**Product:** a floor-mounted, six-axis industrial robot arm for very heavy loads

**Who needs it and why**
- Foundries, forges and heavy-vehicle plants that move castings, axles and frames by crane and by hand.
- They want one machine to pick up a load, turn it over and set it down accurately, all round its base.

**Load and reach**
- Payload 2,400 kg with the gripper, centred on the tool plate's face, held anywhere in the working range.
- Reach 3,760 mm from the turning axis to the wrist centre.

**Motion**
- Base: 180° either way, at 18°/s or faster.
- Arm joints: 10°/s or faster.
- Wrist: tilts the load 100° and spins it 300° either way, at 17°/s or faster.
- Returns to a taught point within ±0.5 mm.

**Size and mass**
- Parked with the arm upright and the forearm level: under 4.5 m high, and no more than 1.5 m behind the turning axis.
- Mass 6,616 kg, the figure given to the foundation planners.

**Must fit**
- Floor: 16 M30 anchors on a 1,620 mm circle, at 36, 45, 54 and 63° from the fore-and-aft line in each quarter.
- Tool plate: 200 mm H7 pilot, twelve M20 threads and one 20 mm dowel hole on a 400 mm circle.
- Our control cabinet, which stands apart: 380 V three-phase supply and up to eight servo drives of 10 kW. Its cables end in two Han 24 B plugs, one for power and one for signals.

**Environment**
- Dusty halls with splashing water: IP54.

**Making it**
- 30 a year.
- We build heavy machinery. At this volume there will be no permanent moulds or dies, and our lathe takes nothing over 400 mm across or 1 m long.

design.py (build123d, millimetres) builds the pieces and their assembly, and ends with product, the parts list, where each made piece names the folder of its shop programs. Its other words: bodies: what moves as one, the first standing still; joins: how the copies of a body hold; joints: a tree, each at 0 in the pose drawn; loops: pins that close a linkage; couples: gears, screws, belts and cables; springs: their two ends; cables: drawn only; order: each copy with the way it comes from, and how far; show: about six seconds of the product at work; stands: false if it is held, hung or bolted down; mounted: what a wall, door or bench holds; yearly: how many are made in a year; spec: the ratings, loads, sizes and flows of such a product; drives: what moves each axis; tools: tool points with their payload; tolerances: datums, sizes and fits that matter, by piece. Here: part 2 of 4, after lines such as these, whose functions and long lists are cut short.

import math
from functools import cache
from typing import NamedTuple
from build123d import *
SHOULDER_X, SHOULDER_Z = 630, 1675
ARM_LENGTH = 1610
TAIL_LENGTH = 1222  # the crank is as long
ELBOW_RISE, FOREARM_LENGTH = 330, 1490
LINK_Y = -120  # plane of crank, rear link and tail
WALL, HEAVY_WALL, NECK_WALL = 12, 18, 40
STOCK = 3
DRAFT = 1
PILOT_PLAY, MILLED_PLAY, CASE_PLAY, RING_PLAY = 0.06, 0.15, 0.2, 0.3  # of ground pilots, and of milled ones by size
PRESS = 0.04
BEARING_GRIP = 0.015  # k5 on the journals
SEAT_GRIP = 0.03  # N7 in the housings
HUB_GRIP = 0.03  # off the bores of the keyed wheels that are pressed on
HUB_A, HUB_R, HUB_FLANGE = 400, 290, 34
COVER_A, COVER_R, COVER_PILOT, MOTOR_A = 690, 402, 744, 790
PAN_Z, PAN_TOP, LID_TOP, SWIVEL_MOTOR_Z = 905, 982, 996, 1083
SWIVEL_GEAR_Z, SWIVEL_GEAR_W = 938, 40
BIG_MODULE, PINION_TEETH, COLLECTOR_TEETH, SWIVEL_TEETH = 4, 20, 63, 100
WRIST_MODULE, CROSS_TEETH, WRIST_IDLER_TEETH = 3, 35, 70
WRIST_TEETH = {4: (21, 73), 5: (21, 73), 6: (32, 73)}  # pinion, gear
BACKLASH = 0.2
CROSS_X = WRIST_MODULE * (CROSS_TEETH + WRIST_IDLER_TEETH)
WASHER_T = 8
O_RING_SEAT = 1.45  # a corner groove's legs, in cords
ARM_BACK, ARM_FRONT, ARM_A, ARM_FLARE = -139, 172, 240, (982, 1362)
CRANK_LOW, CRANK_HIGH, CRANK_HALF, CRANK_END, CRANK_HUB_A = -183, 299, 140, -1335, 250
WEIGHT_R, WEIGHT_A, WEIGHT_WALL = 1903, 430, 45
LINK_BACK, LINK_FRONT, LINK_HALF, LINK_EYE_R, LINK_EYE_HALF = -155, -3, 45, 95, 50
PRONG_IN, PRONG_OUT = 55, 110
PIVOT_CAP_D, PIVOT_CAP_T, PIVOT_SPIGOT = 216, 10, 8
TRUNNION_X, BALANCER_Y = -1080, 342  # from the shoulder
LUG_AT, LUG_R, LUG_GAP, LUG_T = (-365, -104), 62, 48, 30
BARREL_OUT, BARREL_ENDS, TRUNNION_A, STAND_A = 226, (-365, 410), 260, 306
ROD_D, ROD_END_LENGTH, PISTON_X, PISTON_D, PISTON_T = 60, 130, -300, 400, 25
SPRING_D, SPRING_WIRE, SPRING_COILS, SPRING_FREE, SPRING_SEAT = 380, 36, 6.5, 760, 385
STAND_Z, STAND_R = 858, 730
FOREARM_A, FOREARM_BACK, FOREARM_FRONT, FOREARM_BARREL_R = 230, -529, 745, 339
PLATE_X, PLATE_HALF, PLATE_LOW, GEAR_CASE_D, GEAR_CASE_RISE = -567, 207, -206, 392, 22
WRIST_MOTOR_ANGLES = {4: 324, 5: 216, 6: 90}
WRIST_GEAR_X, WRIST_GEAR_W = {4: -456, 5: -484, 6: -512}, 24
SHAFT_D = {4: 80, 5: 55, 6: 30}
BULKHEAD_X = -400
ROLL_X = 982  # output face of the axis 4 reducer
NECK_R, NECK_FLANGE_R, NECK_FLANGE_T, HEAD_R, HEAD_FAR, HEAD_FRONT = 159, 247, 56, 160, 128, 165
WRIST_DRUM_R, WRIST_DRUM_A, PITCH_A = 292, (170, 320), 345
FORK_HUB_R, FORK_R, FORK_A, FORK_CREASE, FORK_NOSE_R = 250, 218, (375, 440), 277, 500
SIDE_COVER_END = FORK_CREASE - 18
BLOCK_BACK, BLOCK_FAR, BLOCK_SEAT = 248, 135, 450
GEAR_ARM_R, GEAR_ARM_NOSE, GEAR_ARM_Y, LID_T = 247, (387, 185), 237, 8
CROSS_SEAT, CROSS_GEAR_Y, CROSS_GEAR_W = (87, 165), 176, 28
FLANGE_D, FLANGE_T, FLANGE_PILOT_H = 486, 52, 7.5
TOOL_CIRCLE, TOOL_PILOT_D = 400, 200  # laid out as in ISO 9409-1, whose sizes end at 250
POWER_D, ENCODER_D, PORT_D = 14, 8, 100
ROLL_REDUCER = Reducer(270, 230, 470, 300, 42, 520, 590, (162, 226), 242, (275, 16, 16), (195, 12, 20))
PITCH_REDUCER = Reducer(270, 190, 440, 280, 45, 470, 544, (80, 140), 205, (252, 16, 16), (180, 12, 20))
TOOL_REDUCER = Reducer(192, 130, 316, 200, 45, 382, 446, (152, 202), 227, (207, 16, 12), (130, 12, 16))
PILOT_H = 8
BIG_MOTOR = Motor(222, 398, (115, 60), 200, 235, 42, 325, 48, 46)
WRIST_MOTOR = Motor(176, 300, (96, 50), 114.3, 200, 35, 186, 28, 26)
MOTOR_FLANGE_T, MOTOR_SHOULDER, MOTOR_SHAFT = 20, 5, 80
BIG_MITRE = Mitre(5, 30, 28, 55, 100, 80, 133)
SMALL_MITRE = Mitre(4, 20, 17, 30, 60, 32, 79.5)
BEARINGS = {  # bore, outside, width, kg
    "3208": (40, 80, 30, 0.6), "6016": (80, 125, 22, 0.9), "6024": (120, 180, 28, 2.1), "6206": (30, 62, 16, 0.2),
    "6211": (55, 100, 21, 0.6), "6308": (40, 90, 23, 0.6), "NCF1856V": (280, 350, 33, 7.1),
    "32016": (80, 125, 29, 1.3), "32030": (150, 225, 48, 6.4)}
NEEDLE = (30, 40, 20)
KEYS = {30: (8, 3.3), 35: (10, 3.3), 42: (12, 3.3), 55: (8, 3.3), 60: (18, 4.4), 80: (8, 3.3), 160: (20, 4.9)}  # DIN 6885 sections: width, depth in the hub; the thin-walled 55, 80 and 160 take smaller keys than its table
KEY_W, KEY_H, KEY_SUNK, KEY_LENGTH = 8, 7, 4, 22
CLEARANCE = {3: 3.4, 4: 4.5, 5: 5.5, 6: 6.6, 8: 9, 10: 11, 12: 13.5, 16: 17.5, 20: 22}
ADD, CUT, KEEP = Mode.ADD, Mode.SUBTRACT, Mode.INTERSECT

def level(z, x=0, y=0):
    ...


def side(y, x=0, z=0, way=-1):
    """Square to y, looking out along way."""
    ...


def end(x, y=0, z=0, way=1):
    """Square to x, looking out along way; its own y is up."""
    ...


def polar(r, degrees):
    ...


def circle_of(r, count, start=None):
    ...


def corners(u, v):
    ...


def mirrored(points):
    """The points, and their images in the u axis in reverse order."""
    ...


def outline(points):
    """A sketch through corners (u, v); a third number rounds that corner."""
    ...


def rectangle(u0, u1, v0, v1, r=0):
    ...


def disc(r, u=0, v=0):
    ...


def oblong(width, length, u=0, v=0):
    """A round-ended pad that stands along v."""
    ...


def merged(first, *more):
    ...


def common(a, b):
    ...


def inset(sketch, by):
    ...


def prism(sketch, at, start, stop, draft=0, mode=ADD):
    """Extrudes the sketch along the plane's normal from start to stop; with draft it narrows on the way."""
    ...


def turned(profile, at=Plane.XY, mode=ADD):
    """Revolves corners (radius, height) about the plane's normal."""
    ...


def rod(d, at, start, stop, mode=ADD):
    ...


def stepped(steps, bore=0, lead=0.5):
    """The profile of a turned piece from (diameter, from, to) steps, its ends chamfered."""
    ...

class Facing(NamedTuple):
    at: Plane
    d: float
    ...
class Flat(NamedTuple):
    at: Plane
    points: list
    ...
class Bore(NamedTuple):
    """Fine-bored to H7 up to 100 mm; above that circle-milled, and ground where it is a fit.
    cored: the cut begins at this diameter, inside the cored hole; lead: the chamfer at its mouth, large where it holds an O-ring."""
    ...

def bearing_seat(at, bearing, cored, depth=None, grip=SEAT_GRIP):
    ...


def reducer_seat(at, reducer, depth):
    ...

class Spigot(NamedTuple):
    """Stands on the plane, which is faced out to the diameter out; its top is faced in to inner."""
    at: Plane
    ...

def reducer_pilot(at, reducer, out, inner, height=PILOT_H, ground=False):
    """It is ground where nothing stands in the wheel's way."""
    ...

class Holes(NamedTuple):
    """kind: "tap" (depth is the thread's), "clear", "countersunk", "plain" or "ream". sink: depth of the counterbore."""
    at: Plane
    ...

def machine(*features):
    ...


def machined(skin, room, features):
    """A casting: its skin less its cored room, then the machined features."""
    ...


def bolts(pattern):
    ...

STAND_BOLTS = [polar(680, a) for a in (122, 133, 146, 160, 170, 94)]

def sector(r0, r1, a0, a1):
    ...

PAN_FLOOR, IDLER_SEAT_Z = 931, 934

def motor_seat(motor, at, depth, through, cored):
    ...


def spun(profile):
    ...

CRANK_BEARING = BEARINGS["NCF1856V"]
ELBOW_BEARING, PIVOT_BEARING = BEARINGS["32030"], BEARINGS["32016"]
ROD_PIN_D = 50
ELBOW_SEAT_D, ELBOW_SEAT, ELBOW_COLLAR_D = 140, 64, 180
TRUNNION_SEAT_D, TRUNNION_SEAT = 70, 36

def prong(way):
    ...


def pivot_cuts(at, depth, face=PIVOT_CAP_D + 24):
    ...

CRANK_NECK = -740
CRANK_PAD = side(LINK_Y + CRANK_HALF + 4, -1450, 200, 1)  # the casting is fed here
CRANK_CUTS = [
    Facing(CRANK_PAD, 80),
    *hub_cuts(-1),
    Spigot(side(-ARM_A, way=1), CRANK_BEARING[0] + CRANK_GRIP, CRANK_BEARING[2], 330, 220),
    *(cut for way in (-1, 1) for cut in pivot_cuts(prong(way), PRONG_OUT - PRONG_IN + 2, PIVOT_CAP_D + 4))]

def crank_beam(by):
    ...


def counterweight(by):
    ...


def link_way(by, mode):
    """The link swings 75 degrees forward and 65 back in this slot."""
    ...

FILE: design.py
@cache
def crank_skin():
    with BuildPart() as skin:
        add(crank_beam(0))
        add(counterweight(0))
        link_way(0, CUT)
        turned([(0, ARM_A - CRANK_BEARING[2] - STOCK), (143, ARM_A - CRANK_BEARING[2] - STOCK), (144, ARM_A - STOCK), (150, ARM_A - STOCK), (151, CRANK_HUB_A - 2), (HUB_R, CRANK_HUB_A - 2, 6), (HUB_R - 8, HUB_A + STOCK),
                (194, HUB_A + STOCK), (193, HUB_A + PILOT_H + STOCK), (0, HUB_A + PILOT_H + STOCK)], side(0))
        prism(oblong(70, 180, -1742, 107), side(0), WEIGHT_A - 15, WEIGHT_A + 4, 5)  # pad for a sling
        prism(disc(32), CRANK_PAD, -4, STOCK, 3)
        prism(rectangle(-872, -826, -232, -182, 8), Plane.XY, 160, 232, 8)  # lifting boss
        for way in (-1, 1):
            prism(disc(PIVOT_CAP_D / 2 + 2), prong(way), STOCK, 50, mode=CUT)
    return skin.part


@cache
def crank_room():
    inner = HUB_A - HUB_FLANGE
    with BuildPart() as room:
        add(crank_beam(WALL + 3))
        prism(rectangle(CRANK_NECK, 0, -400, 400), side(0), -100, 500, mode=CUT)  # the link's pull bends the neck sideways
        add(crank_beam(NECK_WALL))
        prism(rectangle(-1500, CRANK_END + 10, -400, 400), side(0), -100, 500, mode=CUT)
        add(counterweight(WEIGHT_WALL))
        link_way(WALL + 2, CUT)
        prism(rectangle(-1790, -1630, -340, -240, 30), Plane.XY, CRANK_LOW - 40, CRANK_LOW + 60)  # core window under the weight
        prism(rectangle(-1000, -860, -170, -70, 30), Plane.XY, CRANK_LOW - 40, CRANK_LOW + 30)
        prism(disc(HUB_R - 24), side(0), inner, HUB_A, mode=CUT)
        turned([(0, 170), (120, 170), (120, CRANK_HUB_A + HEAVY_WALL), (HUB_R - NECK_WALL, CRANK_HUB_A + HEAVY_WALL), (HUB_R - NECK_WALL - 4, inner), (205, inner), (175, inner + 18), (175, HUB_A + 40), (0, HUB_A + 40)], side(0))
        for way in (-1, 1):
            turned([(0, -60), (100, -60), (100, -18), (PIVOT_CAP_D / 2 + 16, -12), (PIVOT_CAP_D / 2 + 16, 40), (0, 40)], prong(way), CUT)
            rod(PIVOT_BEARING[1] - 2 * STOCK, prong(way), -PRONG_OUT, 50)
    return room.part


def make_crank():
    return machined(crank_skin(), crank_room(), CRANK_CUTS)


# ======== Rear link, from its lower pivot
LINK_CUTS = [cut for z in (0, ARM_LENGTH) for cut in (
    *(Facing(side(way * LINK_EYE_HALF, z=z, way=way), 150, 50) for way in (-1, 1)),
    Bore(side(-LINK_EYE_HALF, z=z), PIVOT_BEARING[0], 2 * LINK_EYE_HALF + 2, PIVOT_BEARING[0] - 4 * STOCK))]


@cache
def rear_link_skin():
    def both_ends(points):
        return [*points, *((x, ARM_LENGTH - z, *r) for x, z, *r in reversed(points))]

    back, front = both_ends([(-80, 30), (LINK_BACK, 240, 90)]), both_ends([(72, 60), (LINK_FRONT, 272, 120)])
    flank = merged(outline(back + front[::-1]), disc(LINK_EYE_R), disc(LINK_EYE_R, 0, ARM_LENGTH))
    pocket = [(-82, 112, 14), (-127, 244, 60), (-127, ARM_LENGTH / 2 - 17, 16), (-34, ARM_LENGTH / 2 - 17, 16), (-34, 266, 100), (6, 146, 14)]
    with BuildPart() as skin:
        for way in (-1, 1):
            prism(flank, side(0), 0, way * LINK_HALF, DRAFT)
            for points in (pocket, [(x, ARM_LENGTH - z, r) for x, z, r in pocket]):
                prism(outline(points), side(0), way * (LINK_HALF + 1), way * 9, 5, CUT)
            for z in (385, ARM_LENGTH - 385):
                prism(disc(32, -37, z), side(0), way * 5, way * (LINK_HALF + 5), 2)
            for z in (0, ARM_LENGTH):
                prism(disc(LINK_EYE_R + 16, 0, z), side(0), way * (LINK_HALF + 1), way * 24, 10, CUT)
                prism(disc(66, 0, z), side(0), way * 20, way * (LINK_EYE_HALF + STOCK), 2)
    return skin.part


@cache
def rear_link_room():
    with BuildPart() as room:
        for z in (0, ARM_LENGTH):
            rod(PIVOT_BEARING[0] - 2 * STOCK, side(0, z=z), -80, 80)
    return room.part


def make_rear_link():
    return machined(rear_link_skin(), rear_link_room(), LINK_CUTS)


# ======== Balancer stand
TRUNNION_AT = (SHOULDER_X + TRUNNION_X, SHOULDER_Z)
STAND_FOOT_T = 34
STAND_HOLES = Holes(level(STAND_Z + STAND_FOOT_T), STAND_BOLTS, 20, STAND_FOOT_T + 4, sink=2)


def stand_ear(way):
    return side(BALANCER_Y + way * STAND_A, *TRUNNION_AT, way)


STAND_CUTS = [
    Flat(-level(STAND_Z), [(80, 0), (80, -760), (-770, -760), (-770, 0)]),
    STAND_HOLES,
    *(cut for way in (-1, 1) for cut in pivot_cuts(stand_ear(way), 44))]


@cache
def balancer_stand_skin():
    near, far, foot = BALANCER_Y - STAND_A + 4, BALANCER_Y + STAND_A - 4, STAND_Z + STAND_FOOT_T
    with BuildPart() as skin:
        prism(sector(STAND_R - WALL, STAND_R, 86.5, 176.5), Plane.XY, foot - 1, 1500)
        prism(rectangle(near + 18, far - 18, 1295, 1600), Plane.YZ, -800, 100, mode=CUT)  # the barrel swings down to here
        prism(sector(642, STAND_R + 2, 87, 176.8), Plane.XY, STAND_Z - STOCK, foot)
        edge = [(-450, 1250), (-650, foot - 1), (-735, foot - 1), (-735, 917), (-715, 945), (-715, 985), (-737, 1026)]
        prism(outline([*edge, (-737, 1450), (-545, 1720), (-345, 1640)]), side(near), 0, -18)
        prism(outline([*edge[:2], (-712, foot - 1), (-712, 1250)]), side(near), -17, -NECK_WALL)
        prism(outline([(-345, 1030), (-550, 1640), (-400, 1760), (-170, 1500), (-230, 1250), (-300, 1030)]), side(far), 0, 18)
        for angle in (101, 139, 153):
            prism(outline([(STAND_R - 5, foot - 1), (645, foot - 1), (STAND_R - 30, 1290), (STAND_R - 5, 1290)]), Plane(Rot(90, angle, 0)), -6, 6)
        for way in (-1, 1):
            turned([(0, -42), (92, -42), (114, -22), (114, STOCK), (0, STOCK)], stand_ear(way))
    return skin.part


@cache
def balancer_stand_room():
    with BuildPart() as room:
        for way in (-1, 1):
            rod(PIVOT_BEARING[1] - 2 * STOCK, stand_ear(way), -60, 30)
    return room.part


def make_balancer_stand():
    return machined(balancer_stand_skin(), balancer_stand_room(), STAND_CUTS)


# ======== Balancer, from its trunnions; the rod points along x
BALANCER_SPAN = math.hypot(LUG_AT[0] - TRUNNION_X, LUG_AT[1])
BALANCER_SLOPE = math.degrees(math.atan2(-LUG_AT[1], LUG_AT[0] - TRUNNION_X))
BARREL_BOLTS, BARREL_PILOT, BUSH_D, BUSH_LENGTH = circle_of(216, 8), 410, 76, 60
BARREL_NOSE = BARREL_ENDS[1] + 25
BARREL_CUTS = [
    Facing(end(BARREL_ENDS[0], way=-1), 470, 390),
    Bore(end(BARREL_ENDS[0], way=-1), BARREL_PILOT, 24, BARREL_PILOT - 4 * STOCK),
    Holes(end(BARREL_ENDS[0], way=-1), BARREL_BOLTS, 6, 16, "tap"),
    Facing(end(BARREL_NOSE), 130, 50),
    Bore(end(BARREL_NOSE), BUSH_D, BUSH_LENGTH + 2, BUSH_D - 4 * STOCK),
    *(cut for way in (-1, 1) for cut in (Facing(side(way * TRUNNION_A, way=way), 140), Bore(side(way * TRUNNION_A, way=way), TRUNNION_SEAT_D, 50, TRUNNION_SEAT_D - 4 * STOCK)))]


@cache
def balancer_barrel_skin():
    back, front = BARREL_ENDS
    with BuildPart() as skin:
        turned([(0, back - STOCK), (BARREL_OUT, back - STOCK), (BARREL_OUT, front - 62), (BARREL_OUT + 6, front - 56), (BARREL_OUT + 5, front - 4, 6), (62, front), (56, BARREL_NOSE + STOCK), (0, BARREL_NOSE + STOCK)], Plane.YZ)
        for way in (-1, 1):
            turned([(0, 190), (92, 190), (60, TRUNNION_A + STOCK), (0, TRUNNION_A + STOCK)], side(0, way=way))
    return skin.part


@cache
def balancer_barrel_room():
    back, r, inside = BARREL_ENDS[0], BARREL_OUT - 10, SPRING_D / 2 - SPRING_WIRE
    pilot = [(inside - 3, SPRING_SEAT), (inside - 4, SPRING_SEAT - 22), (inside - 14, SPRING_SEAT - 22), (inside - 16, SPRING_SEAT)]  # centres the spring
    with BuildPart() as room:
        turned([(0, back - 40), (BARREL_PILOT / 2 - STOCK, back - 40), (BARREL_PILOT / 2 - STOCK, back + 20), (r, back + 34), (r, SPRING_SEAT, 10), *pilot, (58, SPRING_SEAT), (54, BARREL_NOSE - BUSH_LENGTH),
                (BUSH_D / 2 - STOCK, BARREL_NOSE - BUSH_LENGTH), (BUSH_D / 2 - STOCK, BARREL_NOSE + 40), (0, BARREL_NOSE + 40)], Plane.YZ)
        rod(TRUNNION_SEAT_D - 2 * STOCK, side(0), -TRUNNION_A - 40, TRUNNION_A + 40)
    return room.part


def make_balancer_barrel():
    return machined(balancer_barrel_skin(), balancer_barrel_room(), BARREL_CUTS)


BALANCER_CAP_HOLES = Holes(level(15), BARREL_BOLTS, 6, 19, sink=3)
BALANCER_CAP_CUTS = [Spigot(-level(0), BARREL_PILOT - RING_PLAY, 5, 470, 380), BALANCER_CAP_HOLES]


@cache
def balancer_cap_skin():
    with BuildPart() as skin:
        turned([(0, 42), (BARREL_OUT - 1, 42, 30), (BARREL_OUT, -STOCK), (209, -STOCK), (208, -5 - STOCK), (197, -5 - STOCK), (197, 2), (213, 9), (213, 32, 19), (0, 32)])
        for x, y in BARREL_BOLTS:  # a pocket for each screw's head
            at = Plane((x, y, 0), (y, -x, 0), (0, 0, 1))
            prism(disc(16, v=-12), at, 0, 27)
            prism(oblong(17, 37, v=10), at, 15, 45, mode=CUT)
    return skin.part


def make_balancer_cap():
    return machined(balancer_cap_skin(), None, BALANCER_CAP_CUTS)


PISTON_RECESS = 4
ROD_LENGTH = round(BALANCER_SPAN - ROD_END_LENGTH - PISTON_X + PISTON_RECESS, 1)
ROD_HOLES = [Holes(-level(0), [(0, 0)], 20, 45, "tap"), Holes(level(ROD_LENGTH), [(0, 0)], 45, 62, "tap")]
SPRING_GUIDES = Holes(level(PISTON_T), circle_of(SPRING_D / 2 - SPRING_WIRE - 14, 6, 0), 16, PISTON_T + 5, "tap")  # the screws' heads centre the spring
PISTON_CUTS = [Bore(level(PISTON_T), ROD_D + 0.1, PISTON_RECESS, 0, 0.5), Holes(level(PISTON_T - PISTON_RECESS), [(0, 0)], 20, PISTON_T), SPRING_GUIDES]
PISTON_WINDOWS = (circle_of(95, 6), 60)
ROD_WIPER, WIPER_SEAT = (70, 7), 1  # outside and width; height of its seat in the bush's flange
GUIDE_BUSH = stepped([(BUSH_D + 2 * PRESS, -BUSH_LENGTH, 0), (90, 0, WIPER_SEAT + ROD_WIPER[1])], ROD_D + 0.1, 1)
ROD_PIN = stepped([(ROD_PIN_D + 0.05, -LUG_GAP - 2 * LUG_T, 0), (64, 0, 8)], lead=1)


def make_balancer_rod():
    with BuildPart() as piece:
        rod(ROD_D, Plane.XY, 0, ROD_LENGTH)
        machine(*ROD_HOLES)
    return piece.part


def piston_sketch():
    with BuildSketch() as plate:
        Circle(PISTON_D / 2)
        with Locations(*PISTON_WINDOWS[0]):
            Circle(PISTON_WINDOWS[1] / 2, mode=CUT)
    return plate.sketch


def make_spring_plate():
    with BuildPart() as plate:
        extrude(piston_sketch(), PISTON_T)
        machine(*PISTON_CUTS)
    return plate.part


def make_balancer_spring():
    with BuildPart() as spring:
        with BuildSketch():
            Circle(SPRING_D / 2)
            Circle(SPRING_D / 2 - SPRING_WIRE, mode=CUT)
        extrude(amount=SPRING_SEAT - PISTON_X)
    return spring.part


def make_guide_bush():
    with BuildPart() as bush:
        turned(GUIDE_BUSH)
        machine(Bore(level(WIPER_SEAT + ROD_WIPER[1]), *ROD_WIPER, lead=0.5))
    return bush.part


def make_rod_wiper():
    """Its lip points out of the barrel."""
    r, (d, width) = ROD_D / 2, ROD_WIPER
    return spun([(d / 2, 0), (d / 2, width), (r + 2.5, width), (r + 1.5, width + 3), (r - 0.25, width + 2), (r + 1.5, width - 2), (r + 1.5, 0)])


def make_rod_pin():
    return spun(ROD_PIN)


# ======== Forearm, from the elbow
ROLL_PILOT = ROLL_REDUCER.flange + 4
HOUSING_BOLTS = circle_of(319, 20)
PLATE_BOLTS = [(y * u, z) for y, z in ((110, -184), (188, 130), (120, 222)) for u in (-1, 1)]
TAIL_FLOOR = ELBOW_RISE + PLATE_LOW - 4
WEB_EDGE = [(-1246, 113), (-880, 196), (-726, 217, 60), (-560, 417)]
ROLL_SEAL, ROLL_SEAL_X = (SHAFT_D[4], 100, 10), 716  # a bulkhead here shuts in the axis 4 reducer's grease
FOREARM_PORT = (-300, 300)  # cable way in the far wall
forearm_line = end(0, z=ELBOW_RISE)
FOREARM_PLUG = Holes(level(632, -452), [(0, 0)], 20, 52, "tap")
FOREARM_CUTS = [
    Spigot(end(FOREARM_FRONT, z=ELBOW_RISE), ROLL_PILOT - CASE_PLAY, 10, 2 * FOREARM_BARREL_R + 12, 540, ground=True),
    Holes(end(FOREARM_FRONT, z=ELBOW_RISE), HOUSING_BOLTS, 16, 30, "tap"),
    Flat(end(FOREARM_BACK, z=ELBOW_RISE, way=-1), [(-PLATE_HALF - 20, PLATE_LOW + 11), (PLATE_HALF - 4.5, PLATE_LOW + 11), (PLATE_HALF - 4.5, 300), (-PLATE_HALF - 20, 300)]),
    Bore(end(FOREARM_BACK, z=ELBOW_RISE + GEAR_CASE_RISE, way=-1), GEAR_CASE_D, 28, GEAR_CASE_D - 4 * STOCK, 3 * O_RING_SEAT, ground=True),
    Holes(end(FOREARM_BACK, z=ELBOW_RISE, way=-1), PLATE_BOLTS, 10, 20, "tap"),
    Facing(end(ROLL_SEAL_X, z=ELBOW_RISE), 136, 80),
    Bore(end(ROLL_SEAL_X, z=ELBOW_RISE), *ROLL_SEAL[1:], 80),
    Facing(end(BULKHEAD_X, z=ELBOW_RISE, way=-1), 170, 100),
    bearing_seat(end(BULKHEAD_X, z=ELBOW_RISE, way=-1), BEARINGS["6016"], 108),
    *(cut for way in (-1, 1) for cut in (
        Facing(side(way * FOREARM_A, way=way), 250, 110),
        Bore(side(way * FOREARM_A, way=way), ELBOW_SEAT_D, ELBOW_SEAT + 6, ELBOW_SEAT_D - 4 * STOCK, ground=True),
        *pivot_cuts(prong(way), PRONG_OUT - PRONG_IN + 2))),
    FOREARM_PLUG]


def forearm_body(by):
    flank = merged(disc(184), outline([(FOREARM_BACK + 2, 48), (-384, 32), (-100, 22), (130, -120), (411, 171), (421, 453), (149, 462, 200), (-3, 504, 200), (-138, 508, 150), (-224, 487, 100),
                                       (-329, 409, 80), (FOREARM_BACK + 2, 415)]))
    spine = [(276, FOREARM_BACK + 2), (284, -160), (272, 3), (240, 176), (240, 473), (273, 517), (275, 575), (FOREARM_BARREL_R, 641), (FOREARM_BARREL_R, FOREARM_FRONT - 2)]
    plan = [(FOREARM_BACK - 10, PLATE_HALF + 1), (-400, PLATE_HALF + 1), (-250, 220), (421, 226), (473, 244), (480, 400), (800, 400)]
    with BuildPart() as body:
        turned([(0, spine[0][1] + by), (spine[0][0] - by, spine[0][1] + by), *((r - by, x + by / 3 * (470 < x < 700)) for r, x in spine[1:]), (0, spine[-1][1])], forearm_line)
        prism(outline(mirrored([(x, y - by) for x, y in plan])), Plane.XY, -100, 800, mode=KEEP)
        for way in (-1, 1):
            prism(inset(flank, by), side(0), 0, way * (FOREARM_A - 2 - by), DRAFT)
    return body.part


def tail_beam(by):
    flank = merged(disc(116, -TAIL_LENGTH), outline([(-1246, 113), (-1192, -112), (-557, 48), (-500, 45), (-500, TAIL_FLOOR), (-1210, TAIL_FLOOR)]))
    prism(inset(flank, by), side(LINK_Y), by - PRONG_OUT + 2, PRONG_OUT - 2 - by)
    prism(rectangle(-1400, -890 + by, -200, 200), side(LINK_Y), -PRONG_IN - by, PRONG_IN + by, mode=CUT)


def tail_swell():
    """The near flank swells where the web leaves the beam."""
    flank = outline([(-1090, -86), (-557, 48), (-400, 36), (-400, 411), (FOREARM_BACK + 20, 413), *WEB_EDGE[:0:-1], (-1090, 148)])
    with BuildPart() as swell:
        prism(flank, side(0), FOREARM_A - 8, FOREARM_A + 20)
        prism(outline([(-1100, 4 - FOREARM_A), (-830, -FOREARM_A - 14), (-640, -FOREARM_A - 14), (-410, 4 - FOREARM_A), (-410, 0), (-1100, 0)]), Plane.XY, -200, 500, mode=KEEP)
    return swell.part


@cache
def forearm_skin():
    with BuildPart() as skin:
        tail_beam(0)
        web = outline([*WEB_EDGE, (FOREARM_BACK + 20, 413), (FOREARM_BACK + 20, 100), (-1200, 100)])
        prism(web, side(0), FOREARM_A - 12, FOREARM_A - 2)
        add(tail_swell())
        add(forearm_body(0))
        prism(common(disc(274), rectangle(5 - PLATE_HALF, PLATE_HALF - 5, PLATE_LOW + 12, 300, 40)), forearm_line, FOREARM_BACK - STOCK, FOREARM_BACK + 4)
        turned([(0, FOREARM_FRONT - 4), (FOREARM_BARREL_R - 1, FOREARM_FRONT - 4), (FOREARM_BARREL_R - 1, FOREARM_FRONT + STOCK), (301, FOREARM_FRONT + STOCK), (300, FOREARM_FRONT + 10 + STOCK), (0, FOREARM_FRONT + 10 + STOCK)], forearm_line)
        for way in (-1, 1):
            at = side(0)
            prism(outline([(-400, 18), (-148, 241), (-60, 120), (-100, 0)]), at, way * (FOREARM_A - 7), way * (FOREARM_A + 5), mode=CUT)  # the ear sweeps over this relief
            prism(disc(118), at, way * (FOREARM_A - 12), way * (FOREARM_A + STOCK), 3)
            for x in (-64, 134):  # pads for a valve box
                prism(oblong(70, 145, x, 323), at, way * (FOREARM_A - 4), way * (FOREARM_A + 4), 10)
            prism(disc(PIVOT_CAP_D / 2 + 3), prong(way), -4, STOCK)
        prism(oblong(70, 145, -730, 131), side(0), FOREARM_A + 12, FOREARM_A + 20, 10)
        for x, top in ((-452, 632), (-329, 616), (-130, 620), (240, 582), (391, 583)):  # grease boss and hose clamp bosses
            prism(disc(30, x), Plane.XY, top - 32, top, 3)
        for angle in (0, 90, 180):  # lifting pads on the barrel
            prism(rectangle(580, 700, -68, 68, 22), Plane(Pos(0, 0, ELBOW_RISE) * Rot(angle - 90, 0, 0)), 262, FOREARM_BARREL_R + 3, 2)
    return skin.part


@cache
def forearm_room():
    with BuildPart() as room:
        prism(outline([(-900, -2), (-620, 66), (-545, 76), (-545, 92), (-900, TAIL_FLOOR - 34)]), side(LINK_Y), -58, 72)  # the tail's core
        add(forearm_body(WALL))
        prism(rectangle(-600, 330, -300, 130), side(0), -300, 300, mode=CUT)  # the belly has heavy walls
        add(forearm_body(HEAVY_WALL))
        prism(rectangle(-250, 250, 0, 700), Plane.YZ, FOREARM_BACK - 1, FOREARM_BACK + 26, mode=CUT)
        prism(rectangle(-250, 250, 0, 700), Plane.YZ, BULKHEAD_X + 8, BULKHEAD_X + 8 + WALL, mode=CUT)
        rod(156, forearm_line, BULKHEAD_X - STOCK, BULKHEAD_X + 30, CUT)
        turned([(FOREARM_BARREL_R, 680), (FOREARM_BARREL_R, 800), (284, 800), (284, FOREARM_FRONT - 12), (300, FOREARM_FRONT - 42)], forearm_line, CUT)
        rod(GEAR_CASE_D - 2 * STOCK, end(FOREARM_BACK, z=ELBOW_RISE + GEAR_CASE_RISE), -40, 40)
        rod(113, forearm_line, BULKHEAD_X - 10, BULKHEAD_X + 40)
        rod(2 * FOREARM_BARREL_R, forearm_line, ROLL_SEAL_X - 20, ROLL_SEAL_X - 10, CUT)
        rod(128, forearm_line, ROLL_SEAL_X - 11, ROLL_SEAL_X + STOCK, CUT)
        rod(ROLL_SEAL[1] - 8, forearm_line, ROLL_SEAL_X - 30, ROLL_SEAL_X + 10)
        rod(568, forearm_line, FOREARM_FRONT - 20, FOREARM_FRONT + 50)
        for way in (-1, 1):
            turned([(0, FOREARM_A - ELBOW_SEAT - 3), (92, FOREARM_A - ELBOW_SEAT - 3), (102, FOREARM_A), (0, FOREARM_A)], side(0, way=way), CUT)
            prism(outline([(-410, 0), (-155, 252), (-40, 120), (-100, 0)]), side(0), way * (FOREARM_A - 19), way * FOREARM_A, mode=CUT)
            rod(PIVOT_BEARING[1] - 2 * STOCK, prong(way), -PRONG_OUT + 20, 40)
            prism(rectangle(594, 688, -54, 54, 12), Plane(Pos(0, 0, ELBOW_RISE) * Rot(way * 90, 0, 0)), 240, FOREARM_BARREL_R - WALL)
        rod(ELBOW_SEAT_D - 2 * STOCK, side(0), -FOREARM_A - 40, FOREARM_A + 40)
        prism(outline([(-215, 10), (-215, -230), (215, -230), (215, 0), (100, 60), (-100, 60)]), side(0), -95, 95)  # the harness comes up through the belly
        rod(PORT_D, side(0, *FOREARM_PORT, 1), 190, FOREARM_A + 30)
    return room.part


def make_forearm():
    return machined(forearm_skin(), forearm_room(), FOREARM_CUTS)


# ======== Motor plate; its z points to the rear from the forearm's face
PLATE_T = FOREARM_BACK - PLATE_X
plate_motor_planes = {axis: level(PLATE_T, *polar(WRIST_MODULE * sum(WRIST_TEETH[axis]) / 2, angle)) for axis, angle in WRIST_MOTOR_ANGLES.items()}
PLATE_HOLES = Holes(level(PLATE_T), PLATE_BOLTS, 10, PLATE_T + 4, sink=12)
SHAFT_BEARING_Z = 11
PINION_WAYS = {axis: WRIST_MODULE * (pinion + 2) + 4 for axis, (pinion, _) in WRIST_TEETH.items()}  # a motor comes out with its pinion on
PLATE_CUTS = [
    Spigot(-level(0, y=GEAR_CASE_RISE), GEAR_CASE_D - MILLED_PLAY, 10, 630, 360),
    Facing(-level(SHAFT_BEARING_Z), 96),
    bearing_seat(-level(SHAFT_BEARING_Z), BEARINGS["6206"], 0, grip=SEAT_GRIP / 3),
    Bore(-level(SHAFT_BEARING_Z + BEARINGS["6206"][2]), 52, 3, lead=0),
    Flat(level(PLATE_T), corners(230, 300)),
    *(cut for axis, at in plate_motor_planes.items() for cut in motor_seat(WRIST_MOTOR, at, 6, 22, PINION_WAYS[axis] - 12)),
    PLATE_HOLES]


@cache
def motor_plate_skin():
    with BuildPart() as skin:
        prism(common(disc(290), rectangle(-PLATE_HALF, PLATE_HALF, PLATE_LOW, 300, 12)), Plane.XY, -STOCK, PLATE_T + STOCK, DRAFT)
        prism(disc(GEAR_CASE_D / 2 + 4, v=GEAR_CASE_RISE), Plane.XY, 0, -10 - STOCK, 3)
        prism(disc(GEAR_CASE_D / 2 - 6, v=GEAR_CASE_RISE), Plane.XY, -14, 14, DRAFT, CUT)
        prism(disc(44), Plane.XY, 15, SHAFT_BEARING_Z - STOCK, 3)
        for axis, at in plate_motor_planes.items():
            rod(PINION_WAYS[axis], at, STOCK + 1, -60, CUT)
    return skin.part


def make_motor_plate():
    return machined(motor_plate_skin(), None, PLATE_CUTS)


# ======== Axis 4 housing; its z points forward from the forearm's face
HOUSING_SEAT = ROLL_X - ROLL_REDUCER.flange_z[0] - FOREARM_FRONT
HOUSING_HOLES = Holes(level(121), HOUSING_BOLTS, 16, 125, sink=18)
HOUSING_CUTS = [
    Facing(-level(0), 2 * FOREARM_BARREL_R + 10, 570),
    Bore(-level(0), ROLL_PILOT, HOUSING_SEAT, 505, 3 * O_RING_SEAT),
    reducer_seat(-level(HOUSING_SEAT), ROLL_REDUCER, 32),
    Holes(-level(HOUSING_SEAT), *bolts(ROLL_REDUCER.case_bolts), 34, "tap"),
    HOUSING_HOLES]


@cache
def roll_housing_skin():
    with BuildPart() as skin:
        turned([(ROLL_PILOT / 2 - STOCK, -STOCK), (FOREARM_BARREL_R + 1, -STOCK), (FOREARM_BARREL_R - 1, 121, 3), (300, 121), (299, 160, 3), (290, 160), (288, 216, 6), (0, 216), (0, -STOCK)])
    return skin.part


@cache
def roll_housing_room():
    with BuildPart() as room:
        turned([(0, -40), (ROLL_PILOT / 2 - STOCK, -40), (ROLL_PILOT / 2 - STOCK, HOUSING_SEAT - STOCK), (257, HOUSING_SEAT - STOCK), (257, HOUSING_SEAT + 28), (264, HOUSING_SEAT + 32),
                (264, 140), (276, 165), (275, 204), (240, 204), (240, 250), (0, 250)])
    return room.part


def make_roll_housing():
    return machined(roll_housing_skin(), roll_housing_room(), HOUSING_CUTS)


# ======== Wrist neck, from the wrist centre
NECK_BACK = ROLL_X - FOREARM_LENGTH
PITCH_SEAT_A = PITCH_A - PITCH_REDUCER.flange_z[1]
HEAD_OPENING, HEAD_BOLTS, SEAL_D = 166, circle_of(96, 6), 550
CROSS_BEARING, FORK_BEARING = BEARINGS["6308"], BEARINGS["6024"]
RETAINER_D, RETAINER_BORE, RETAINER_T, RETAINER_BOLTS = 118, 76, 4, circle_of(52.5, 4)  # holds a bearing's outer ring in its seat
FORK_BEARING_Y = CROSS_SEAT[1] - FORK_BEARING[2]


def cross_bore(x):
    return bearing_seat(side(CROSS_SEAT[1], x, way=1), CROSS_BEARING, 78, CROSS_SEAT[1] - CROSS_SEAT[0])


def retainer_taps(at):
    return Holes(at, RETAINER_BOLTS, 5, 11, "tap")


def cross_shoulder(x):
    return Bore(side(CROSS_SEAT[0], x, way=1), 87, 8, 78, 0)


NECK_CUTS = [
    reducer_pilot(end(NECK_BACK, way=-1), ROLL_REDUCER, 2 * NECK_FLANGE_R + 10, 250, ground=True),
    Holes(end(NECK_BACK, way=-1), *bolts(ROLL_REDUCER.output_bolts), 36, "tap"),
    Facing(end(HEAD_FRONT), 226, 140),
    Bore(end(HEAD_FRONT), HEAD_OPENING, 32, HEAD_OPENING - 4 * STOCK, 3 * O_RING_SEAT),
    Holes(end(HEAD_FRONT), HEAD_BOLTS, 6, 14, "tap"),
    bearing_seat(end(-BIG_MITRE.back), BEARINGS["6211"], 82),
    Facing(side(-WRIST_DRUM_A[1]), 2 * WRIST_DRUM_R + 10, 530),
    Bore(side(-WRIST_DRUM_A[1]), SEAL_D, WRIST_DRUM_A[1] - PITCH_SEAT_A, 455),
    reducer_seat(side(-PITCH_SEAT_A), PITCH_REDUCER, 34),
    Holes(side(-PITCH_SEAT_A), *bolts(PITCH_REDUCER.case_bolts), 40, "tap"),
    Spigot(side(FORK_BEARING_Y, way=1), FORK_BEARING[0] + PRESS, FORK_BEARING[2], 166, 70),
    cross_bore(0), cross_shoulder(0), retainer_taps(side(CROSS_SEAT[1], way=1))]


def neck_body(by):
    rod(2 * (NECK_R - by), Plane.YZ, NECK_BACK + 20, 0)
    rod(2 * (HEAD_R - by), side(0), by - HEAD_FAR, 125)
    prism(outline([(-345, NECK_R + 1 - by), (-275, HEAD_FAR - by), (200, HEAD_FAR - by), (200, 200), (-345, 200)]), Plane.XY, -200, 200, mode=CUT)  # flat under the gear arm


@cache
def wrist_neck_skin():
    flange = NECK_BACK + NECK_FLANGE_T
    with BuildPart() as skin:
        neck_body(0)
        turned([(0, NECK_BACK - PILOT_H - STOCK), (153, NECK_BACK - PILOT_H - STOCK), (154, NECK_BACK - STOCK), (NECK_FLANGE_R, NECK_BACK - STOCK), (NECK_FLANGE_R, flange - 4, 5), (NECK_R + 12, flange),
                (NECK_R - 2, flange + 16), (0, flange + 16)], Plane.YZ)
        turned([(0, 118), (244, 118, 10), (254, WRIST_DRUM_A[0]), (WRIST_DRUM_R, WRIST_DRUM_A[0], 4), (WRIST_DRUM_R, WRIST_DRUM_A[1] + STOCK), (0, WRIST_DRUM_A[1] + STOCK)], side(0))
        turned([(0, HEAD_FAR - 2), (70, HEAD_FAR - 2), (69, FORK_BEARING_Y + STOCK), (64, FORK_BEARING_Y + STOCK), (63, CROSS_SEAT[1] + STOCK), (0, CROSS_SEAT[1] + STOCK)], side(0, way=1))
        rod(214, Plane.YZ, 100, HEAD_FRONT + STOCK)
        for way in (-1, 1):  # sling pads
            prism(rectangle(-334, -282, -26, 26, 6), Plane.XY, way * (NECK_R - 6), way * (NECK_R + 10), 5)
    return skin.part

@cache
def wrist_neck_room():
    seat = -BIG_MITRE.back
    with BuildPart() as room:
        neck_body(WALL + 1)
        prism(rectangle(-275, 0, -200, -105), Plane.XY, -200, 200, mode=CUT)
        rod(2 * NECK_R, Plane.YZ, seat - 22, seat - 8, CUT)
        rod(130, Plane.YZ, seat - 28, seat, CUT)
        rod(150, side(0, way=1), CROSS_SEAT[0] + 20, HEAD_FAR, CUT)
        rod(116, side(0, way=1), CROSS_SEAT[0] - 6, HEAD_FAR, CUT)
        rod(214, Plane.YZ, HEAD_FRONT - 28, HEAD_FRONT, CUT)
        rod(270, Plane.YZ, NECK_BACK - 50, NECK_BACK + 30)
        rod(88, Plane.YZ, seat - 40, seat + 10)
        rod(HEAD_OPENING - 2 * STOCK, Plane.YZ, 100, HEAD_FRONT + 40)
        rod(84, side(0, way=1), 60, CROSS_SEAT[1] + 40)
        turned([(0, 90), (110, 90), (110, 132), (232, 132, 3), (240, 140), (240, PITCH_SEAT_A - 34), (232, PITCH_SEAT_A - 30), (232, PITCH_SEAT_A + STOCK), (SEAL_D / 2 - STOCK, PITCH_SEAT_A + STOCK), (SEAL_D / 2 - STOCK, 360), (0, 360)], side(0))
    return room.part


def make_wrist_neck():
    return machined(wrist_neck_skin(), wrist_neck_room(), NECK_CUTS)


HEAD_CAP = stepped([(HEAD_OPENING - MILLED_PLAY, -8, 0), (212, 0, 8)], lead=1)
HEAD_CAP_HOLES = Holes(level(8), HEAD_BOLTS, 6, 10, "countersunk")
HEAD_PLUG = Holes(level(8), [(0, 0)], 12, 20, "tap")


def make_head_cap():
    with BuildPart() as cap:
        turned(HEAD_CAP)
        machine(HEAD_CAP_HOLES, HEAD_PLUG)
    return cap.part


RETAINER_HOLES = Holes(level(RETAINER_T), RETAINER_BOLTS, 5, RETAINER_T + 1)


def retainer_sketch():
    return (disc(RETAINER_D / 2) - disc(RETAINER_BORE / 2)).faces()[0]


def make_bearing_retainer():
    with BuildPart() as retainer:
        extrude(retainer_sketch(), RETAINER_T)
        machine(RETAINER_HOLES)
    return retainer.part


# ======== Wrist fork, from the wrist centre
GEAR_ARM_BOLTS = [(x, z * way) for x, z in ((298, 118), (352, 96), (348, 152)) for way in (-1, 1)]
SIDE_COVER_BOLTS = [*(polar(FORK_R - 10, a) for a in (90, 150, 210, 270)), (SIDE_COVER_END - 22, FORK_R - 22), (SIDE_COVER_END - 22, 22 - FORK_R)]
SIDE_COVER_A, FORK_PLATE_T = FORK_A[1] - LID_T, 35
FORK_HOLES = Holes(side(-PITCH_A - FORK_PLATE_T), *bolts(PITCH_REDUCER.output_bolts), FORK_PLATE_T + 4)
FORK_PLUG = Holes(level(FORK_R, 368), [(0, 0)], 12, 16, "tap")
FORK_CUTS = [
    Flat(side(-SIDE_COVER_A), [(-240, -240), (SIDE_COVER_END + 1, -240), (SIDE_COVER_END + 1, 240), (-240, 240)]),
    Facing(side(-PITCH_A - FORK_PLATE_T), 396, 324),
    FORK_HOLES,
    Holes(side(-SIDE_COVER_A), SIDE_COVER_BOLTS, 6, 14, "tap"),
    reducer_pilot(side(-PITCH_A, way=1), PITCH_REDUCER, PITCH_REDUCER.output + 8, 220),
    Flat(side(BLOCK_FAR, CROSS_X, way=1), [(-80, 64), (76, 64), (76, 230), (-80, 230)]),
    Flat(side(BLOCK_FAR, CROSS_X, way=1), [(-80, -64), (76, -64), (76, -230), (-80, -230)]),
    Spigot(side(BLOCK_FAR, CROSS_X, way=1), 120 - MILLED_PLAY, CROSS_SEAT[1] - BLOCK_FAR, 162, 70),
    cross_bore(CROSS_X), cross_shoulder(CROSS_X), retainer_taps(side(CROSS_SEAT[1], CROSS_X, way=1)),
    FORK_PLUG,
    Holes(side(BLOCK_FAR, way=1), GEAR_ARM_BOLTS, 16, 30, "tap"),
    Facing(end(BLOCK_SEAT), 452, 360),
    reducer_seat(end(BLOCK_SEAT), TOOL_REDUCER, 32),
    Holes(end(BLOCK_SEAT), *bolts(TOOL_REDUCER.case_bolts), 26, "tap")]


def side_cover_sketch():
    return merged(disc(FORK_R), rectangle(0, SIDE_COVER_END, -FORK_R, FORK_R))


def fork_block(by):
    """The block that joins the near arm to the tool's reducer."""
    with BuildPart() as block:
        flank = outline(mirrored([(520, FORK_R - by), (320 + by / 2, FORK_R - by), (BLOCK_BACK + by, 90 - by / 3)]))
        prism(common(flank, disc(FORK_NOSE_R - by)), side(0), by - BLOCK_FAR + 2, FORK_A[1] - by)
        prism(rectangle(BLOCK_SEAT - 2 - by, 600, -228 - by, 200), Plane.XY, -300, 300, mode=CUT)
        rod(2 * (300 + by), side(0), 68 - by, FORK_A[0] + by, CUT)
    return block.part


def fork_slope(by):
    split(bisect_by=Plane((FORK_CREASE, -FORK_A[1], 0), z_dir=(0.39, -0.92, 0)).offset(-by), keep=Keep.BOTTOM)


@cache
def wrist_fork_skin():
    with BuildPart() as skin:
        add(fork_block(0))
        prism(merged(disc(FORK_R), rectangle(0, 340, -FORK_R, FORK_R)), side(0), *FORK_A)
        fork_slope(0)
        prism(rectangle(-300, SIDE_COVER_END + 1, -300, 300), side(0), SIDE_COVER_A + STOCK, 500, mode=CUT)
        turned([(0, WRIST_DRUM_A[1] + 4), (FORK_HUB_R, WRIST_DRUM_A[1] + 4), (FORK_HUB_R, FORK_A[0] + 5, 4), (0, FORK_A[0] + 5)], side(0))
        turned([(0, 392), (208, 392), (223, 407), (223, BLOCK_SEAT + STOCK), (0, BLOCK_SEAT + STOCK)], Plane.YZ)
        prism(disc(84, CROSS_X), side(0, way=1), BLOCK_FAR - 2, 240, mode=CUT)
        prism(disc(63.5, CROSS_X), side(0, way=1), BLOCK_FAR - 4, CROSS_SEAT[1] + STOCK)
        for way in (-1, 1):  # pads for the gear arm, and dogs
            prism(outline([(x, way * z) for x, z in ((388, 70), (388, 200), (314, 200), (BLOCK_BACK + 2, 88), (BLOCK_BACK + 2, 70))]), side(0, way=1), BLOCK_FAR - 4, BLOCK_FAR + STOCK)
            prism(rectangle(276, 326, -300, -190, 6), Plane.XY, way * 175, way * 242, 3)
    return skin.part


@cache
def wrist_fork_room():
    plate = PITCH_A + FORK_PLATE_T
    with BuildPart() as room:
        add(fork_block(WALL))
        fork_slope(WALL)
        prism(rectangle(0, 330, -300, 300), side(0), FORK_A[0] - 30, 500, mode=CUT)
        prism(rectangle(200, 385, -300, 300), side(0, way=1), BLOCK_FAR - 40, 200, mode=CUT)
        rod(116, side(0, CROSS_X, way=1), CROSS_SEAT[0] - 6, BLOCK_FAR, CUT)
        rod(446, Plane.YZ, BLOCK_SEAT - 36, BLOCK_SEAT, CUT)
        rod(TOOL_REDUCER.body - 2 * STOCK, Plane.YZ, 404, BLOCK_SEAT + 40)
        rod(84, side(0, CROSS_X, way=1), 60, CROSS_SEAT[1] + 40)
        with BuildPart(mode=Mode.PRIVATE) as pocket:
            prism(inset(side_cover_sketch(), WALL + 1), side(0), plate + 7, 470)
            rod(398, side(0), plate + STOCK, 470)
            for x, z in SIDE_COVER_BOLTS:
                rod(18 if x < 200 else 40, side(0, x, z), SIDE_COVER_A - 22, SIDE_COVER_A + STOCK, CUT)
        add(pocket.part)
        turned([(0, 280), (239, 280), (239, PITCH_A - STOCK), (144, PITCH_A - STOCK), (143, PITCH_A - PILOT_H - STOCK), (124, PITCH_A - PILOT_H - STOCK), (124, plate - 12), (158, plate + STOCK), (158, 400), (0, 400)], side(0))
    return room.part


def make_wrist_fork():
    return machined(wrist_fork_skin(), wrist_fork_room(), FORK_CUTS)


SIDE_COVER_HOLES = Holes(level(LID_T), SIDE_COVER_BOLTS, 6, LID_T + 1, "countersunk")


def make_side_cover():
    with BuildPart() as cover:
        extrude(side_cover_sketch(), LID_T)
        machine(SIDE_COVER_HOLES)
    return cover.part


# ======== Gear arm, the fork's far arm; its z is the distance from the middle plane but for its lower edge
GEAR_ARM_PAD, WRIST_IDLER_SEAT = 168, 171
GEAR_COVER_BOLTS = [*(polar(GEAR_ARM_R - 14, a) for a in (85, 130, 180, 230, 275)), (200, 203), (200, -203), (370, 168), (370, -168)]
GEAR_ARM_HOLES = Holes(level(GEAR_ARM_PAD + 2), GEAR_ARM_BOLTS, 16, 40, sink=2)
WRIST_IDLER_HOLE = Holes(level(WRIST_IDLER_SEAT - 8, CROSS_X / 2), [(0, 0)], 12, 30, "tap")
GEAR_ARM_CUTS = [
    Flat(-level(BLOCK_FAR), [(240, -220), (400, -220), (400, 220), (240, 220)]),
    Facing(-level(FORK_BEARING_Y), 222, 150),
    bearing_seat(-level(FORK_BEARING_Y), FORK_BEARING, 158),
    Bore(-level(BLOCK_FAR, CROSS_X), 120, 38, 108, ground=True),
    Flat(level(GEAR_ARM_Y), [(-270, -270), (410, -270), (410, 270), (-270, 270)]),
    Facing(level(WRIST_IDLER_SEAT, CROSS_X / 2), 64),
    Bore(level(WRIST_IDLER_SEAT, CROSS_X / 2), 30, 8, lead=0.5),
    WRIST_IDLER_HOLE,
    GEAR_ARM_HOLES,
    Holes(level(GEAR_ARM_Y), GEAR_COVER_BOLTS, 6, 14, "tap")]


def gear_arm_sketch():
    touch = polar(GEAR_ARM_R, 82)
    return merged(disc(GEAR_ARM_R), outline(mirrored([(*GEAR_ARM_NOSE, 14), touch, (0, 100)])))


@cache
def gear_arm_skin():
    with BuildPart() as skin:
        prism(gear_arm_sketch(), Plane.XY, GEAR_ARM_Y + STOCK, FORK_BEARING_Y + 2, DRAFT)
        prism(disc(104), Plane.XY, FORK_BEARING_Y + 3, FORK_BEARING_Y - STOCK, 3)
        prism(outline(mirrored([(383, 176, 12), (252, 176, 12)])), Plane.XY, FORK_BEARING_Y + 3, BLOCK_FAR - STOCK, 3)
    return skin.part


@cache
def gear_arm_room():
    with BuildPart() as room:
        prism(inset(gear_arm_sketch(), 10), Plane.XY, GEAR_ARM_Y + 30, FORK_BEARING_Y + 14, DRAFT)
        prism(disc(106), Plane.XY, 140, CROSS_SEAT[1] + 7, 3, CUT)
        prism(disc(28, CROSS_X / 2), Plane.XY, 140, WRIST_IDLER_SEAT + STOCK, 3, CUT)
        prism(rectangle(250, 420, -230, 230), Plane.XY, 140, GEAR_ARM_PAD + 2, 3, CUT)
        for x, y in GEAR_COVER_BOLTS:
            rod(26, level(0, x, y), GEAR_ARM_Y - 22, GEAR_ARM_Y + STOCK, CUT)
        rod(164, Plane.XY, 100, 180)
        rod(114, level(0, CROSS_X), 100, 180)
    return room.part


def make_gear_arm():
    return machined(gear_arm_skin(), gear_arm_room(), GEAR_ARM_CUTS)


GEAR_COVER_HOLES = Holes(level(LID_T), GEAR_COVER_BOLTS, 6, LID_T + 1, "countersunk")


def make_gear_cover():
    with BuildPart() as cover:
        extrude(gear_arm_sketch(), LID_T)
        machine(GEAR_COVER_HOLES)
    return cover.part


# ======== Tool flange, from the reducer's face
FLANGE_HOLES = Holes(level(FLANGE_T), *bolts(TOOL_REDUCER.output_bolts), FLANGE_T + 4, sink=19)
FLANGE_CUTS = [
    reducer_pilot(-level(0), TOOL_REDUCER, FLANGE_D + 30, 100, FLANGE_PILOT_H, ground=True),
    Bore(level(FLANGE_T), TOOL_PILOT_D, 16, 100, ground=True),
    FLANGE_HOLES,
    Holes(level(FLANGE_T), circle_of(TOOL_CIRCLE / 2, 12), 20, 32, "tap"),
    Holes(level(FLANGE_T), [(0, TOOL_CIRCLE / 2)], 20, 24, "ream")]
FLANGE_HOLE_D = 120


def make_tool_flange():
    with BuildPart() as flange:
        turned([(FLANGE_HOLE_D / 2, -FLANGE_PILOT_H), (FLANGE_D / 2, -FLANGE_PILOT_H), (FLANGE_D / 2, FLANGE_T - 1), (FLANGE_D / 2 - 1, FLANGE_T), (FLANGE_HOLE_D / 2, FLANGE_T)])
        machine(*FLANGE_CUTS)
    return flange.part


# ======== Gears and shafts
class Gear(NamedTuple):
    """A hobbed wheel: hub holds the other steps of its turned profile, teeth stand between the two heights of band. A gap and the keyway lie on +x."""
    module: float
    teeth: int
    band: tuple
    hub: list  # (diameter, from, to) below and above the teeth
    bore: float
    grip: float = 0
    shoulder: tuple = None  # bore and height of the step that a bearing stands on

    @property
    def tip(self):
        return self.module * (self.teeth + 2)

    @property
    def steps(self):
        return sorted([(self.tip, *self.band), *self.hub], key=lambda step: step[1])

    @property
    def ends(self):
        return self.steps[0][1], self.steps[-1][2]


def pinion(module, teeth, motor, length, width):
    return Gear(module, teeth, (-length, width - length), [(motor.shaft + 20, width - length, 0)], motor.shaft)


def wrist_gear(axis, hub):
    return Gear(WRIST_MODULE, WRIST_TEETH[axis][1], (-WRIST_GEAR_W, 0), hub, SHAFT_D[axis], HUB_GRIP)


COLLECTOR_A, COLLECTOR_W = 696, 44
IDLER_BEARING, IDLER_COLLAR = BEARINGS["3208"], 8
SWIVEL_PINION = pinion(BIG_MODULE, PINION_TEETH, BIG_MOTOR, SWIVEL_MOTOR_Z - MOTOR_SHOULDER - SWIVEL_GEAR_Z + 4, SWIVEL_GEAR_W + 8)
SHOULDER_PINION = pinion(BIG_MODULE, PINION_TEETH, BIG_MOTOR, MOTOR_A - MOTOR_SHOULDER - COLLECTOR_A + 2, COLLECTOR_W + 4)
WRIST_PINIONS = {axis: pinion(WRIST_MODULE, WRIST_TEETH[axis][0], WRIST_MOTOR, x + WRIST_GEAR_W + 2 - PLATE_X - MOTOR_SHOULDER, WRIST_GEAR_W + 4) for axis, x in WRIST_GEAR_X.items()}
CENTRE_GEAR = Gear(BIG_MODULE, SWIVEL_TEETH, (0, SWIVEL_GEAR_W), [], 160, HUB_GRIP)
SWIVEL_IDLER = Gear(BIG_MODULE, SWIVEL_TEETH, (0, SWIVEL_GEAR_W), [], IDLER_BEARING[1], SEAT_GRIP,  # it hangs on its shoulder
                    (73, SWIVEL_GEAR_Z + SWIVEL_GEAR_W - IDLER_SEAT_Z - IDLER_COLLAR - IDLER_BEARING[2]))
SWIVEL_WINDOWS = Holes(level(SWIVEL_GEAR_W), circle_of(134, 8), 64, SWIVEL_GEAR_W, "plain")
COLLECTING_GEAR = Gear(BIG_MODULE, COLLECTOR_TEETH, (0, COLLECTOR_W), [], 60)
WRIST_GEARS = {
    4: wrist_gear(4, [(94, WRIST_GEAR_X[4] - BULKHEAD_X, -WRIST_GEAR_W)]),
    5: wrist_gear(5, []),
    6: wrist_gear(6, [(60, 0, 24), (40, 24, WRIST_GEAR_X[6] - FOREARM_BACK + SHAFT_BEARING_Z)])}
CROSS_GEAR = Gear(WRIST_MODULE, CROSS_TEETH, (0, CROSS_GEAR_W), [], 30)
WRIST_IDLER = Gear(WRIST_MODULE, WRIST_IDLER_TEETH, (0, CROSS_GEAR_W), [(RETAINER_D + 4, CROSS_GEAR_W, CROSS_GEAR_W + 5)], IDLER_BEARING[1], BEARING_GRIP, (73, WRIST_IDLER_SEAT + IDLER_COLLAR - CROSS_GEAR_Y))
WRIST_IDLER_TAPS = retainer_taps(level(WRIST_IDLER.ends[1]))


def half_gap(module, teeth, r, backlash):
    """Half the angle of a tooth gap at radius r, in degrees, for a 20 degree involute."""
    pressure = math.radians(20)
    roll = math.acos(min(1, module * teeth / 2 * math.cos(pressure) / r))
    return math.degrees((math.pi / 2 + backlash / module) / teeth - (math.tan(pressure) - pressure) + math.tan(roll) - roll)


def hobbed_gap(module, teeth, r):
    """Near the root the corner of the hob's tooth shapes the gap."""
    radius = module * teeth / 2
    root, corner = radius - 1.25 * module, 0.3 * module + BACKLASH / 2
    along = math.sqrt(max(0, r * r - root * root))
    fillet = math.degrees(math.atan2(along, root) - (along - corner) / radius)
    return fillet if along < 1.25 * module / math.tan(math.radians(20)) else half_gap(module, teeth, r, BACKLASH)


def toothed(module, teeth):
    root, tip, pitch = module * (teeth / 2 - 1.25), module * (teeth / 2 + 1), 360 / teeth
    flank = [(r, hobbed_gap(module, teeth, r)) for r in (root + (tip - root) * (k / 6) ** 1.5 for k in range(7))]
    edges = []
    for gap in (k * pitch for k in range(teeth)):
        rising, falling = [Vector(polar(r, gap + a)) for r, a in flank], [Vector(polar(r, gap + pitch - a)) for r, a in flank[::-1]]
        edges += [Edge.make_three_point_arc(polar(root, gap - flank[0][1]), polar(root, gap), rising[0]), Edge.make_spline(rising),
                  Edge.make_three_point_arc(rising[-1], polar(tip, gap + pitch / 2), falling[0]), Edge.make_spline(falling)]
    return Wire(edges)


def keyway(bore):
    width, depth = KEYS[bore]
    return rectangle(0, bore / 2 + depth, -width / 2, width / 2)


def gear_blank(gear, rim):
    """The turned profile, with the toothed band at the diameter rim."""
    profile = stepped([(min(d, rim) if d == gear.tip else d, *ends) for d, *ends in gear.steps], gear.bore - gear.grip, 0.3)
    if gear.shoulder:
        d, z = gear.shoulder
        profile = [*profile[:-2], ((gear.bore - gear.grip) / 2, z), (d / 2, z), (d / 2, gear.ends[0])]
    return profile


def hobbed(gear, holes=None):
    root = gear.module * (gear.teeth - 2.5)
    with BuildPart() as wheel:
        turned(gear_blank(gear, root - 1))
        if not gear.shoulder:
            prism(keyway(gear.bore), Plane.XY, *gear.ends, mode=CUT)
        if holes:
            machine(holes)
        prism(Face(toothed(gear.module, gear.teeth), [Wire.make_circle(root / 2 - 2)]), Plane.XY, *gear.band)
    return wheel.part


def make_centre_gear():
    return hobbed(CENTRE_GEAR, SWIVEL_WINDOWS)


def make_swivel_idler():
    return hobbed(SWIVEL_IDLER, SWIVEL_WINDOWS)


def make_swivel_pinion():
    return hobbed(SWIVEL_PINION)


def make_shoulder_pinion():
    return hobbed(SHOULDER_PINION)


def make_collecting_gear():
    return hobbed(COLLECTING_GEAR)


def make_axis_4_pinion():
    return hobbed(WRIST_PINIONS[4])


def make_axis_5_pinion():
    return hobbed(WRIST_PINIONS[5])


def make_axis_6_pinion():
    return hobbed(WRIST_PINIONS[6])


def make_axis_4_gear():
    return hobbed(WRIST_GEARS[4])


def make_axis_5_gear():
    return hobbed(WRIST_GEARS[5])


def make_axis_6_gear():
    return hobbed(WRIST_GEARS[6])


def make_cross_gear():
    return hobbed(CROSS_GEAR)


def make_wrist_idler():
    return hobbed(WRIST_IDLER, WRIST_IDLER_TAPS)


IDLER_PIN = stepped([(30 - 0.02, -7, 0), (52, 0, IDLER_COLLAR), (IDLER_BEARING[0] + BEARING_GRIP, IDLER_COLLAR, IDLER_COLLAR + IDLER_BEARING[2] - 0.5)], CLEARANCE[12])
END_WASHER = stepped([(52, 0, WASHER_T)], CLEARANCE[12])
GEAR_WASHER = stepped([(78, 0, WASHER_T)], CLEARANCE[12])


def make_idler_pin():
    return spun(IDLER_PIN)


def make_end_washer():
    return spun(END_WASHER)


def make_gear_washer():
    return spun(GEAR_WASHER)


class Shaft(NamedTuple):
    """Along z, which points to the rear from the wrist centre; keys lie on +x."""
    steps: list
    bore: float
    keys: list  # diameter and height of each key's middle


def rearward(x):
    return FOREARM_LENGTH - x


def drive_tube(axis, bore, front, rear_seat, front_seat, front_key):
    d, rear = SHAFT_D[axis], rearward(WRIST_GEAR_X[axis] - 2)
    return Shaft([(d + 0.01, front, front + front_seat), (d + 1, front + front_seat, rear - rear_seat), (d + 0.01, rear - rear_seat, rear)], bore, [(d, front + front_key), (d, rear - 14)])


WRIST_SHAFTS = {
    4: drive_tube(4, 65, rearward(ROLL_X - 102), 80, 190, 30),
    5: drive_tube(5, 39, BIG_MITRE.front, 26, BIG_MITRE.back - BIG_MITRE.front + BEARINGS["6211"][2], 32),
    6: Shaft([(SHAFT_D[6], SMALL_MITRE.front, rearward(FOREARM_BACK - SHAFT_BEARING_Z - BEARINGS["6206"][2]))], 0, [(30, SMALL_MITRE.front + 26), (30, rearward(WRIST_GEAR_X[6]))])}
STEADY_BUSH = stepped([(WRIST_SHAFTS[5].bore - 0.4, 0, 30)], SHAFT_D[6] - 2 * PRESS, 1)  # halves the inner shaft's span, so that it cannot whirl
CROSS_SHAFT = Shaft([(SMALL_MITRE.bore, SMALL_MITRE.front, SMALL_MITRE.back), (CROSS_BEARING[0] + BEARING_GRIP, SMALL_MITRE.back, CROSS_SEAT[0] + CROSS_BEARING[2]),
                     (52, CROSS_SEAT[0] + CROSS_BEARING[2], CROSS_SEAT[1] - CROSS_BEARING[2]), (CROSS_BEARING[0] + BEARING_GRIP, CROSS_SEAT[1] - CROSS_BEARING[2], CROSS_GEAR_Y),
                     (CROSS_GEAR.bore - 0.02, CROSS_GEAR_Y, CROSS_GEAR_Y + CROSS_GEAR_W - 0.5)], 0, [(30, SMALL_MITRE.front + 26), (30, CROSS_GEAR_Y + CROSS_GEAR_W / 2)])
CROSS_END_HOLE = Holes(level(CROSS_SHAFT.steps[-1][2]), [(0, 0)], 12, 30, "tap")


def key_plane(d, z):
    """On the keyseat's floor."""
    return Plane((d / 2 - KEY_SUNK, 0, z), (0, 1, 0), (1, 0, 0))


def keyed(shaft, lead):
    with BuildPart() as piece:
        turned(stepped(shaft.steps, shaft.bore, lead) if lead else [(shaft.bore / 2, shaft.steps[0][1]), *((d / 2, z) for d, *ends in shaft.steps for z in ends), (shaft.bore / 2, shaft.steps[-1][2])])
        for key in shaft.keys:
            prism(oblong(KEY_W, KEY_LENGTH), key_plane(*key), 0, KEY_H, mode=CUT)
    return piece.part


def make_axis_4_tube():
    return keyed(WRIST_SHAFTS[4], 0)


def make_axis_5_tube():
    shaft = WRIST_SHAFTS[5]
    with BuildPart() as tube:
        add(keyed(shaft, 0))
        for z in (shaft.steps[0][1], shaft.steps[-1][2] - NEEDLE[2]):
            rod(NEEDLE[1] - PRESS, level(z), 0, NEEDLE[2], CUT)
    return tube.part


def make_axis_6_shaft():
    return keyed(WRIST_SHAFTS[6], 0)


def make_steady_bush():
    return spun(STEADY_BUSH)


def make_cross_shaft():
    with BuildPart() as shaft:
        add(keyed(CROSS_SHAFT, 0.5))
        machine(CROSS_END_HOLE)
    return shaft.part
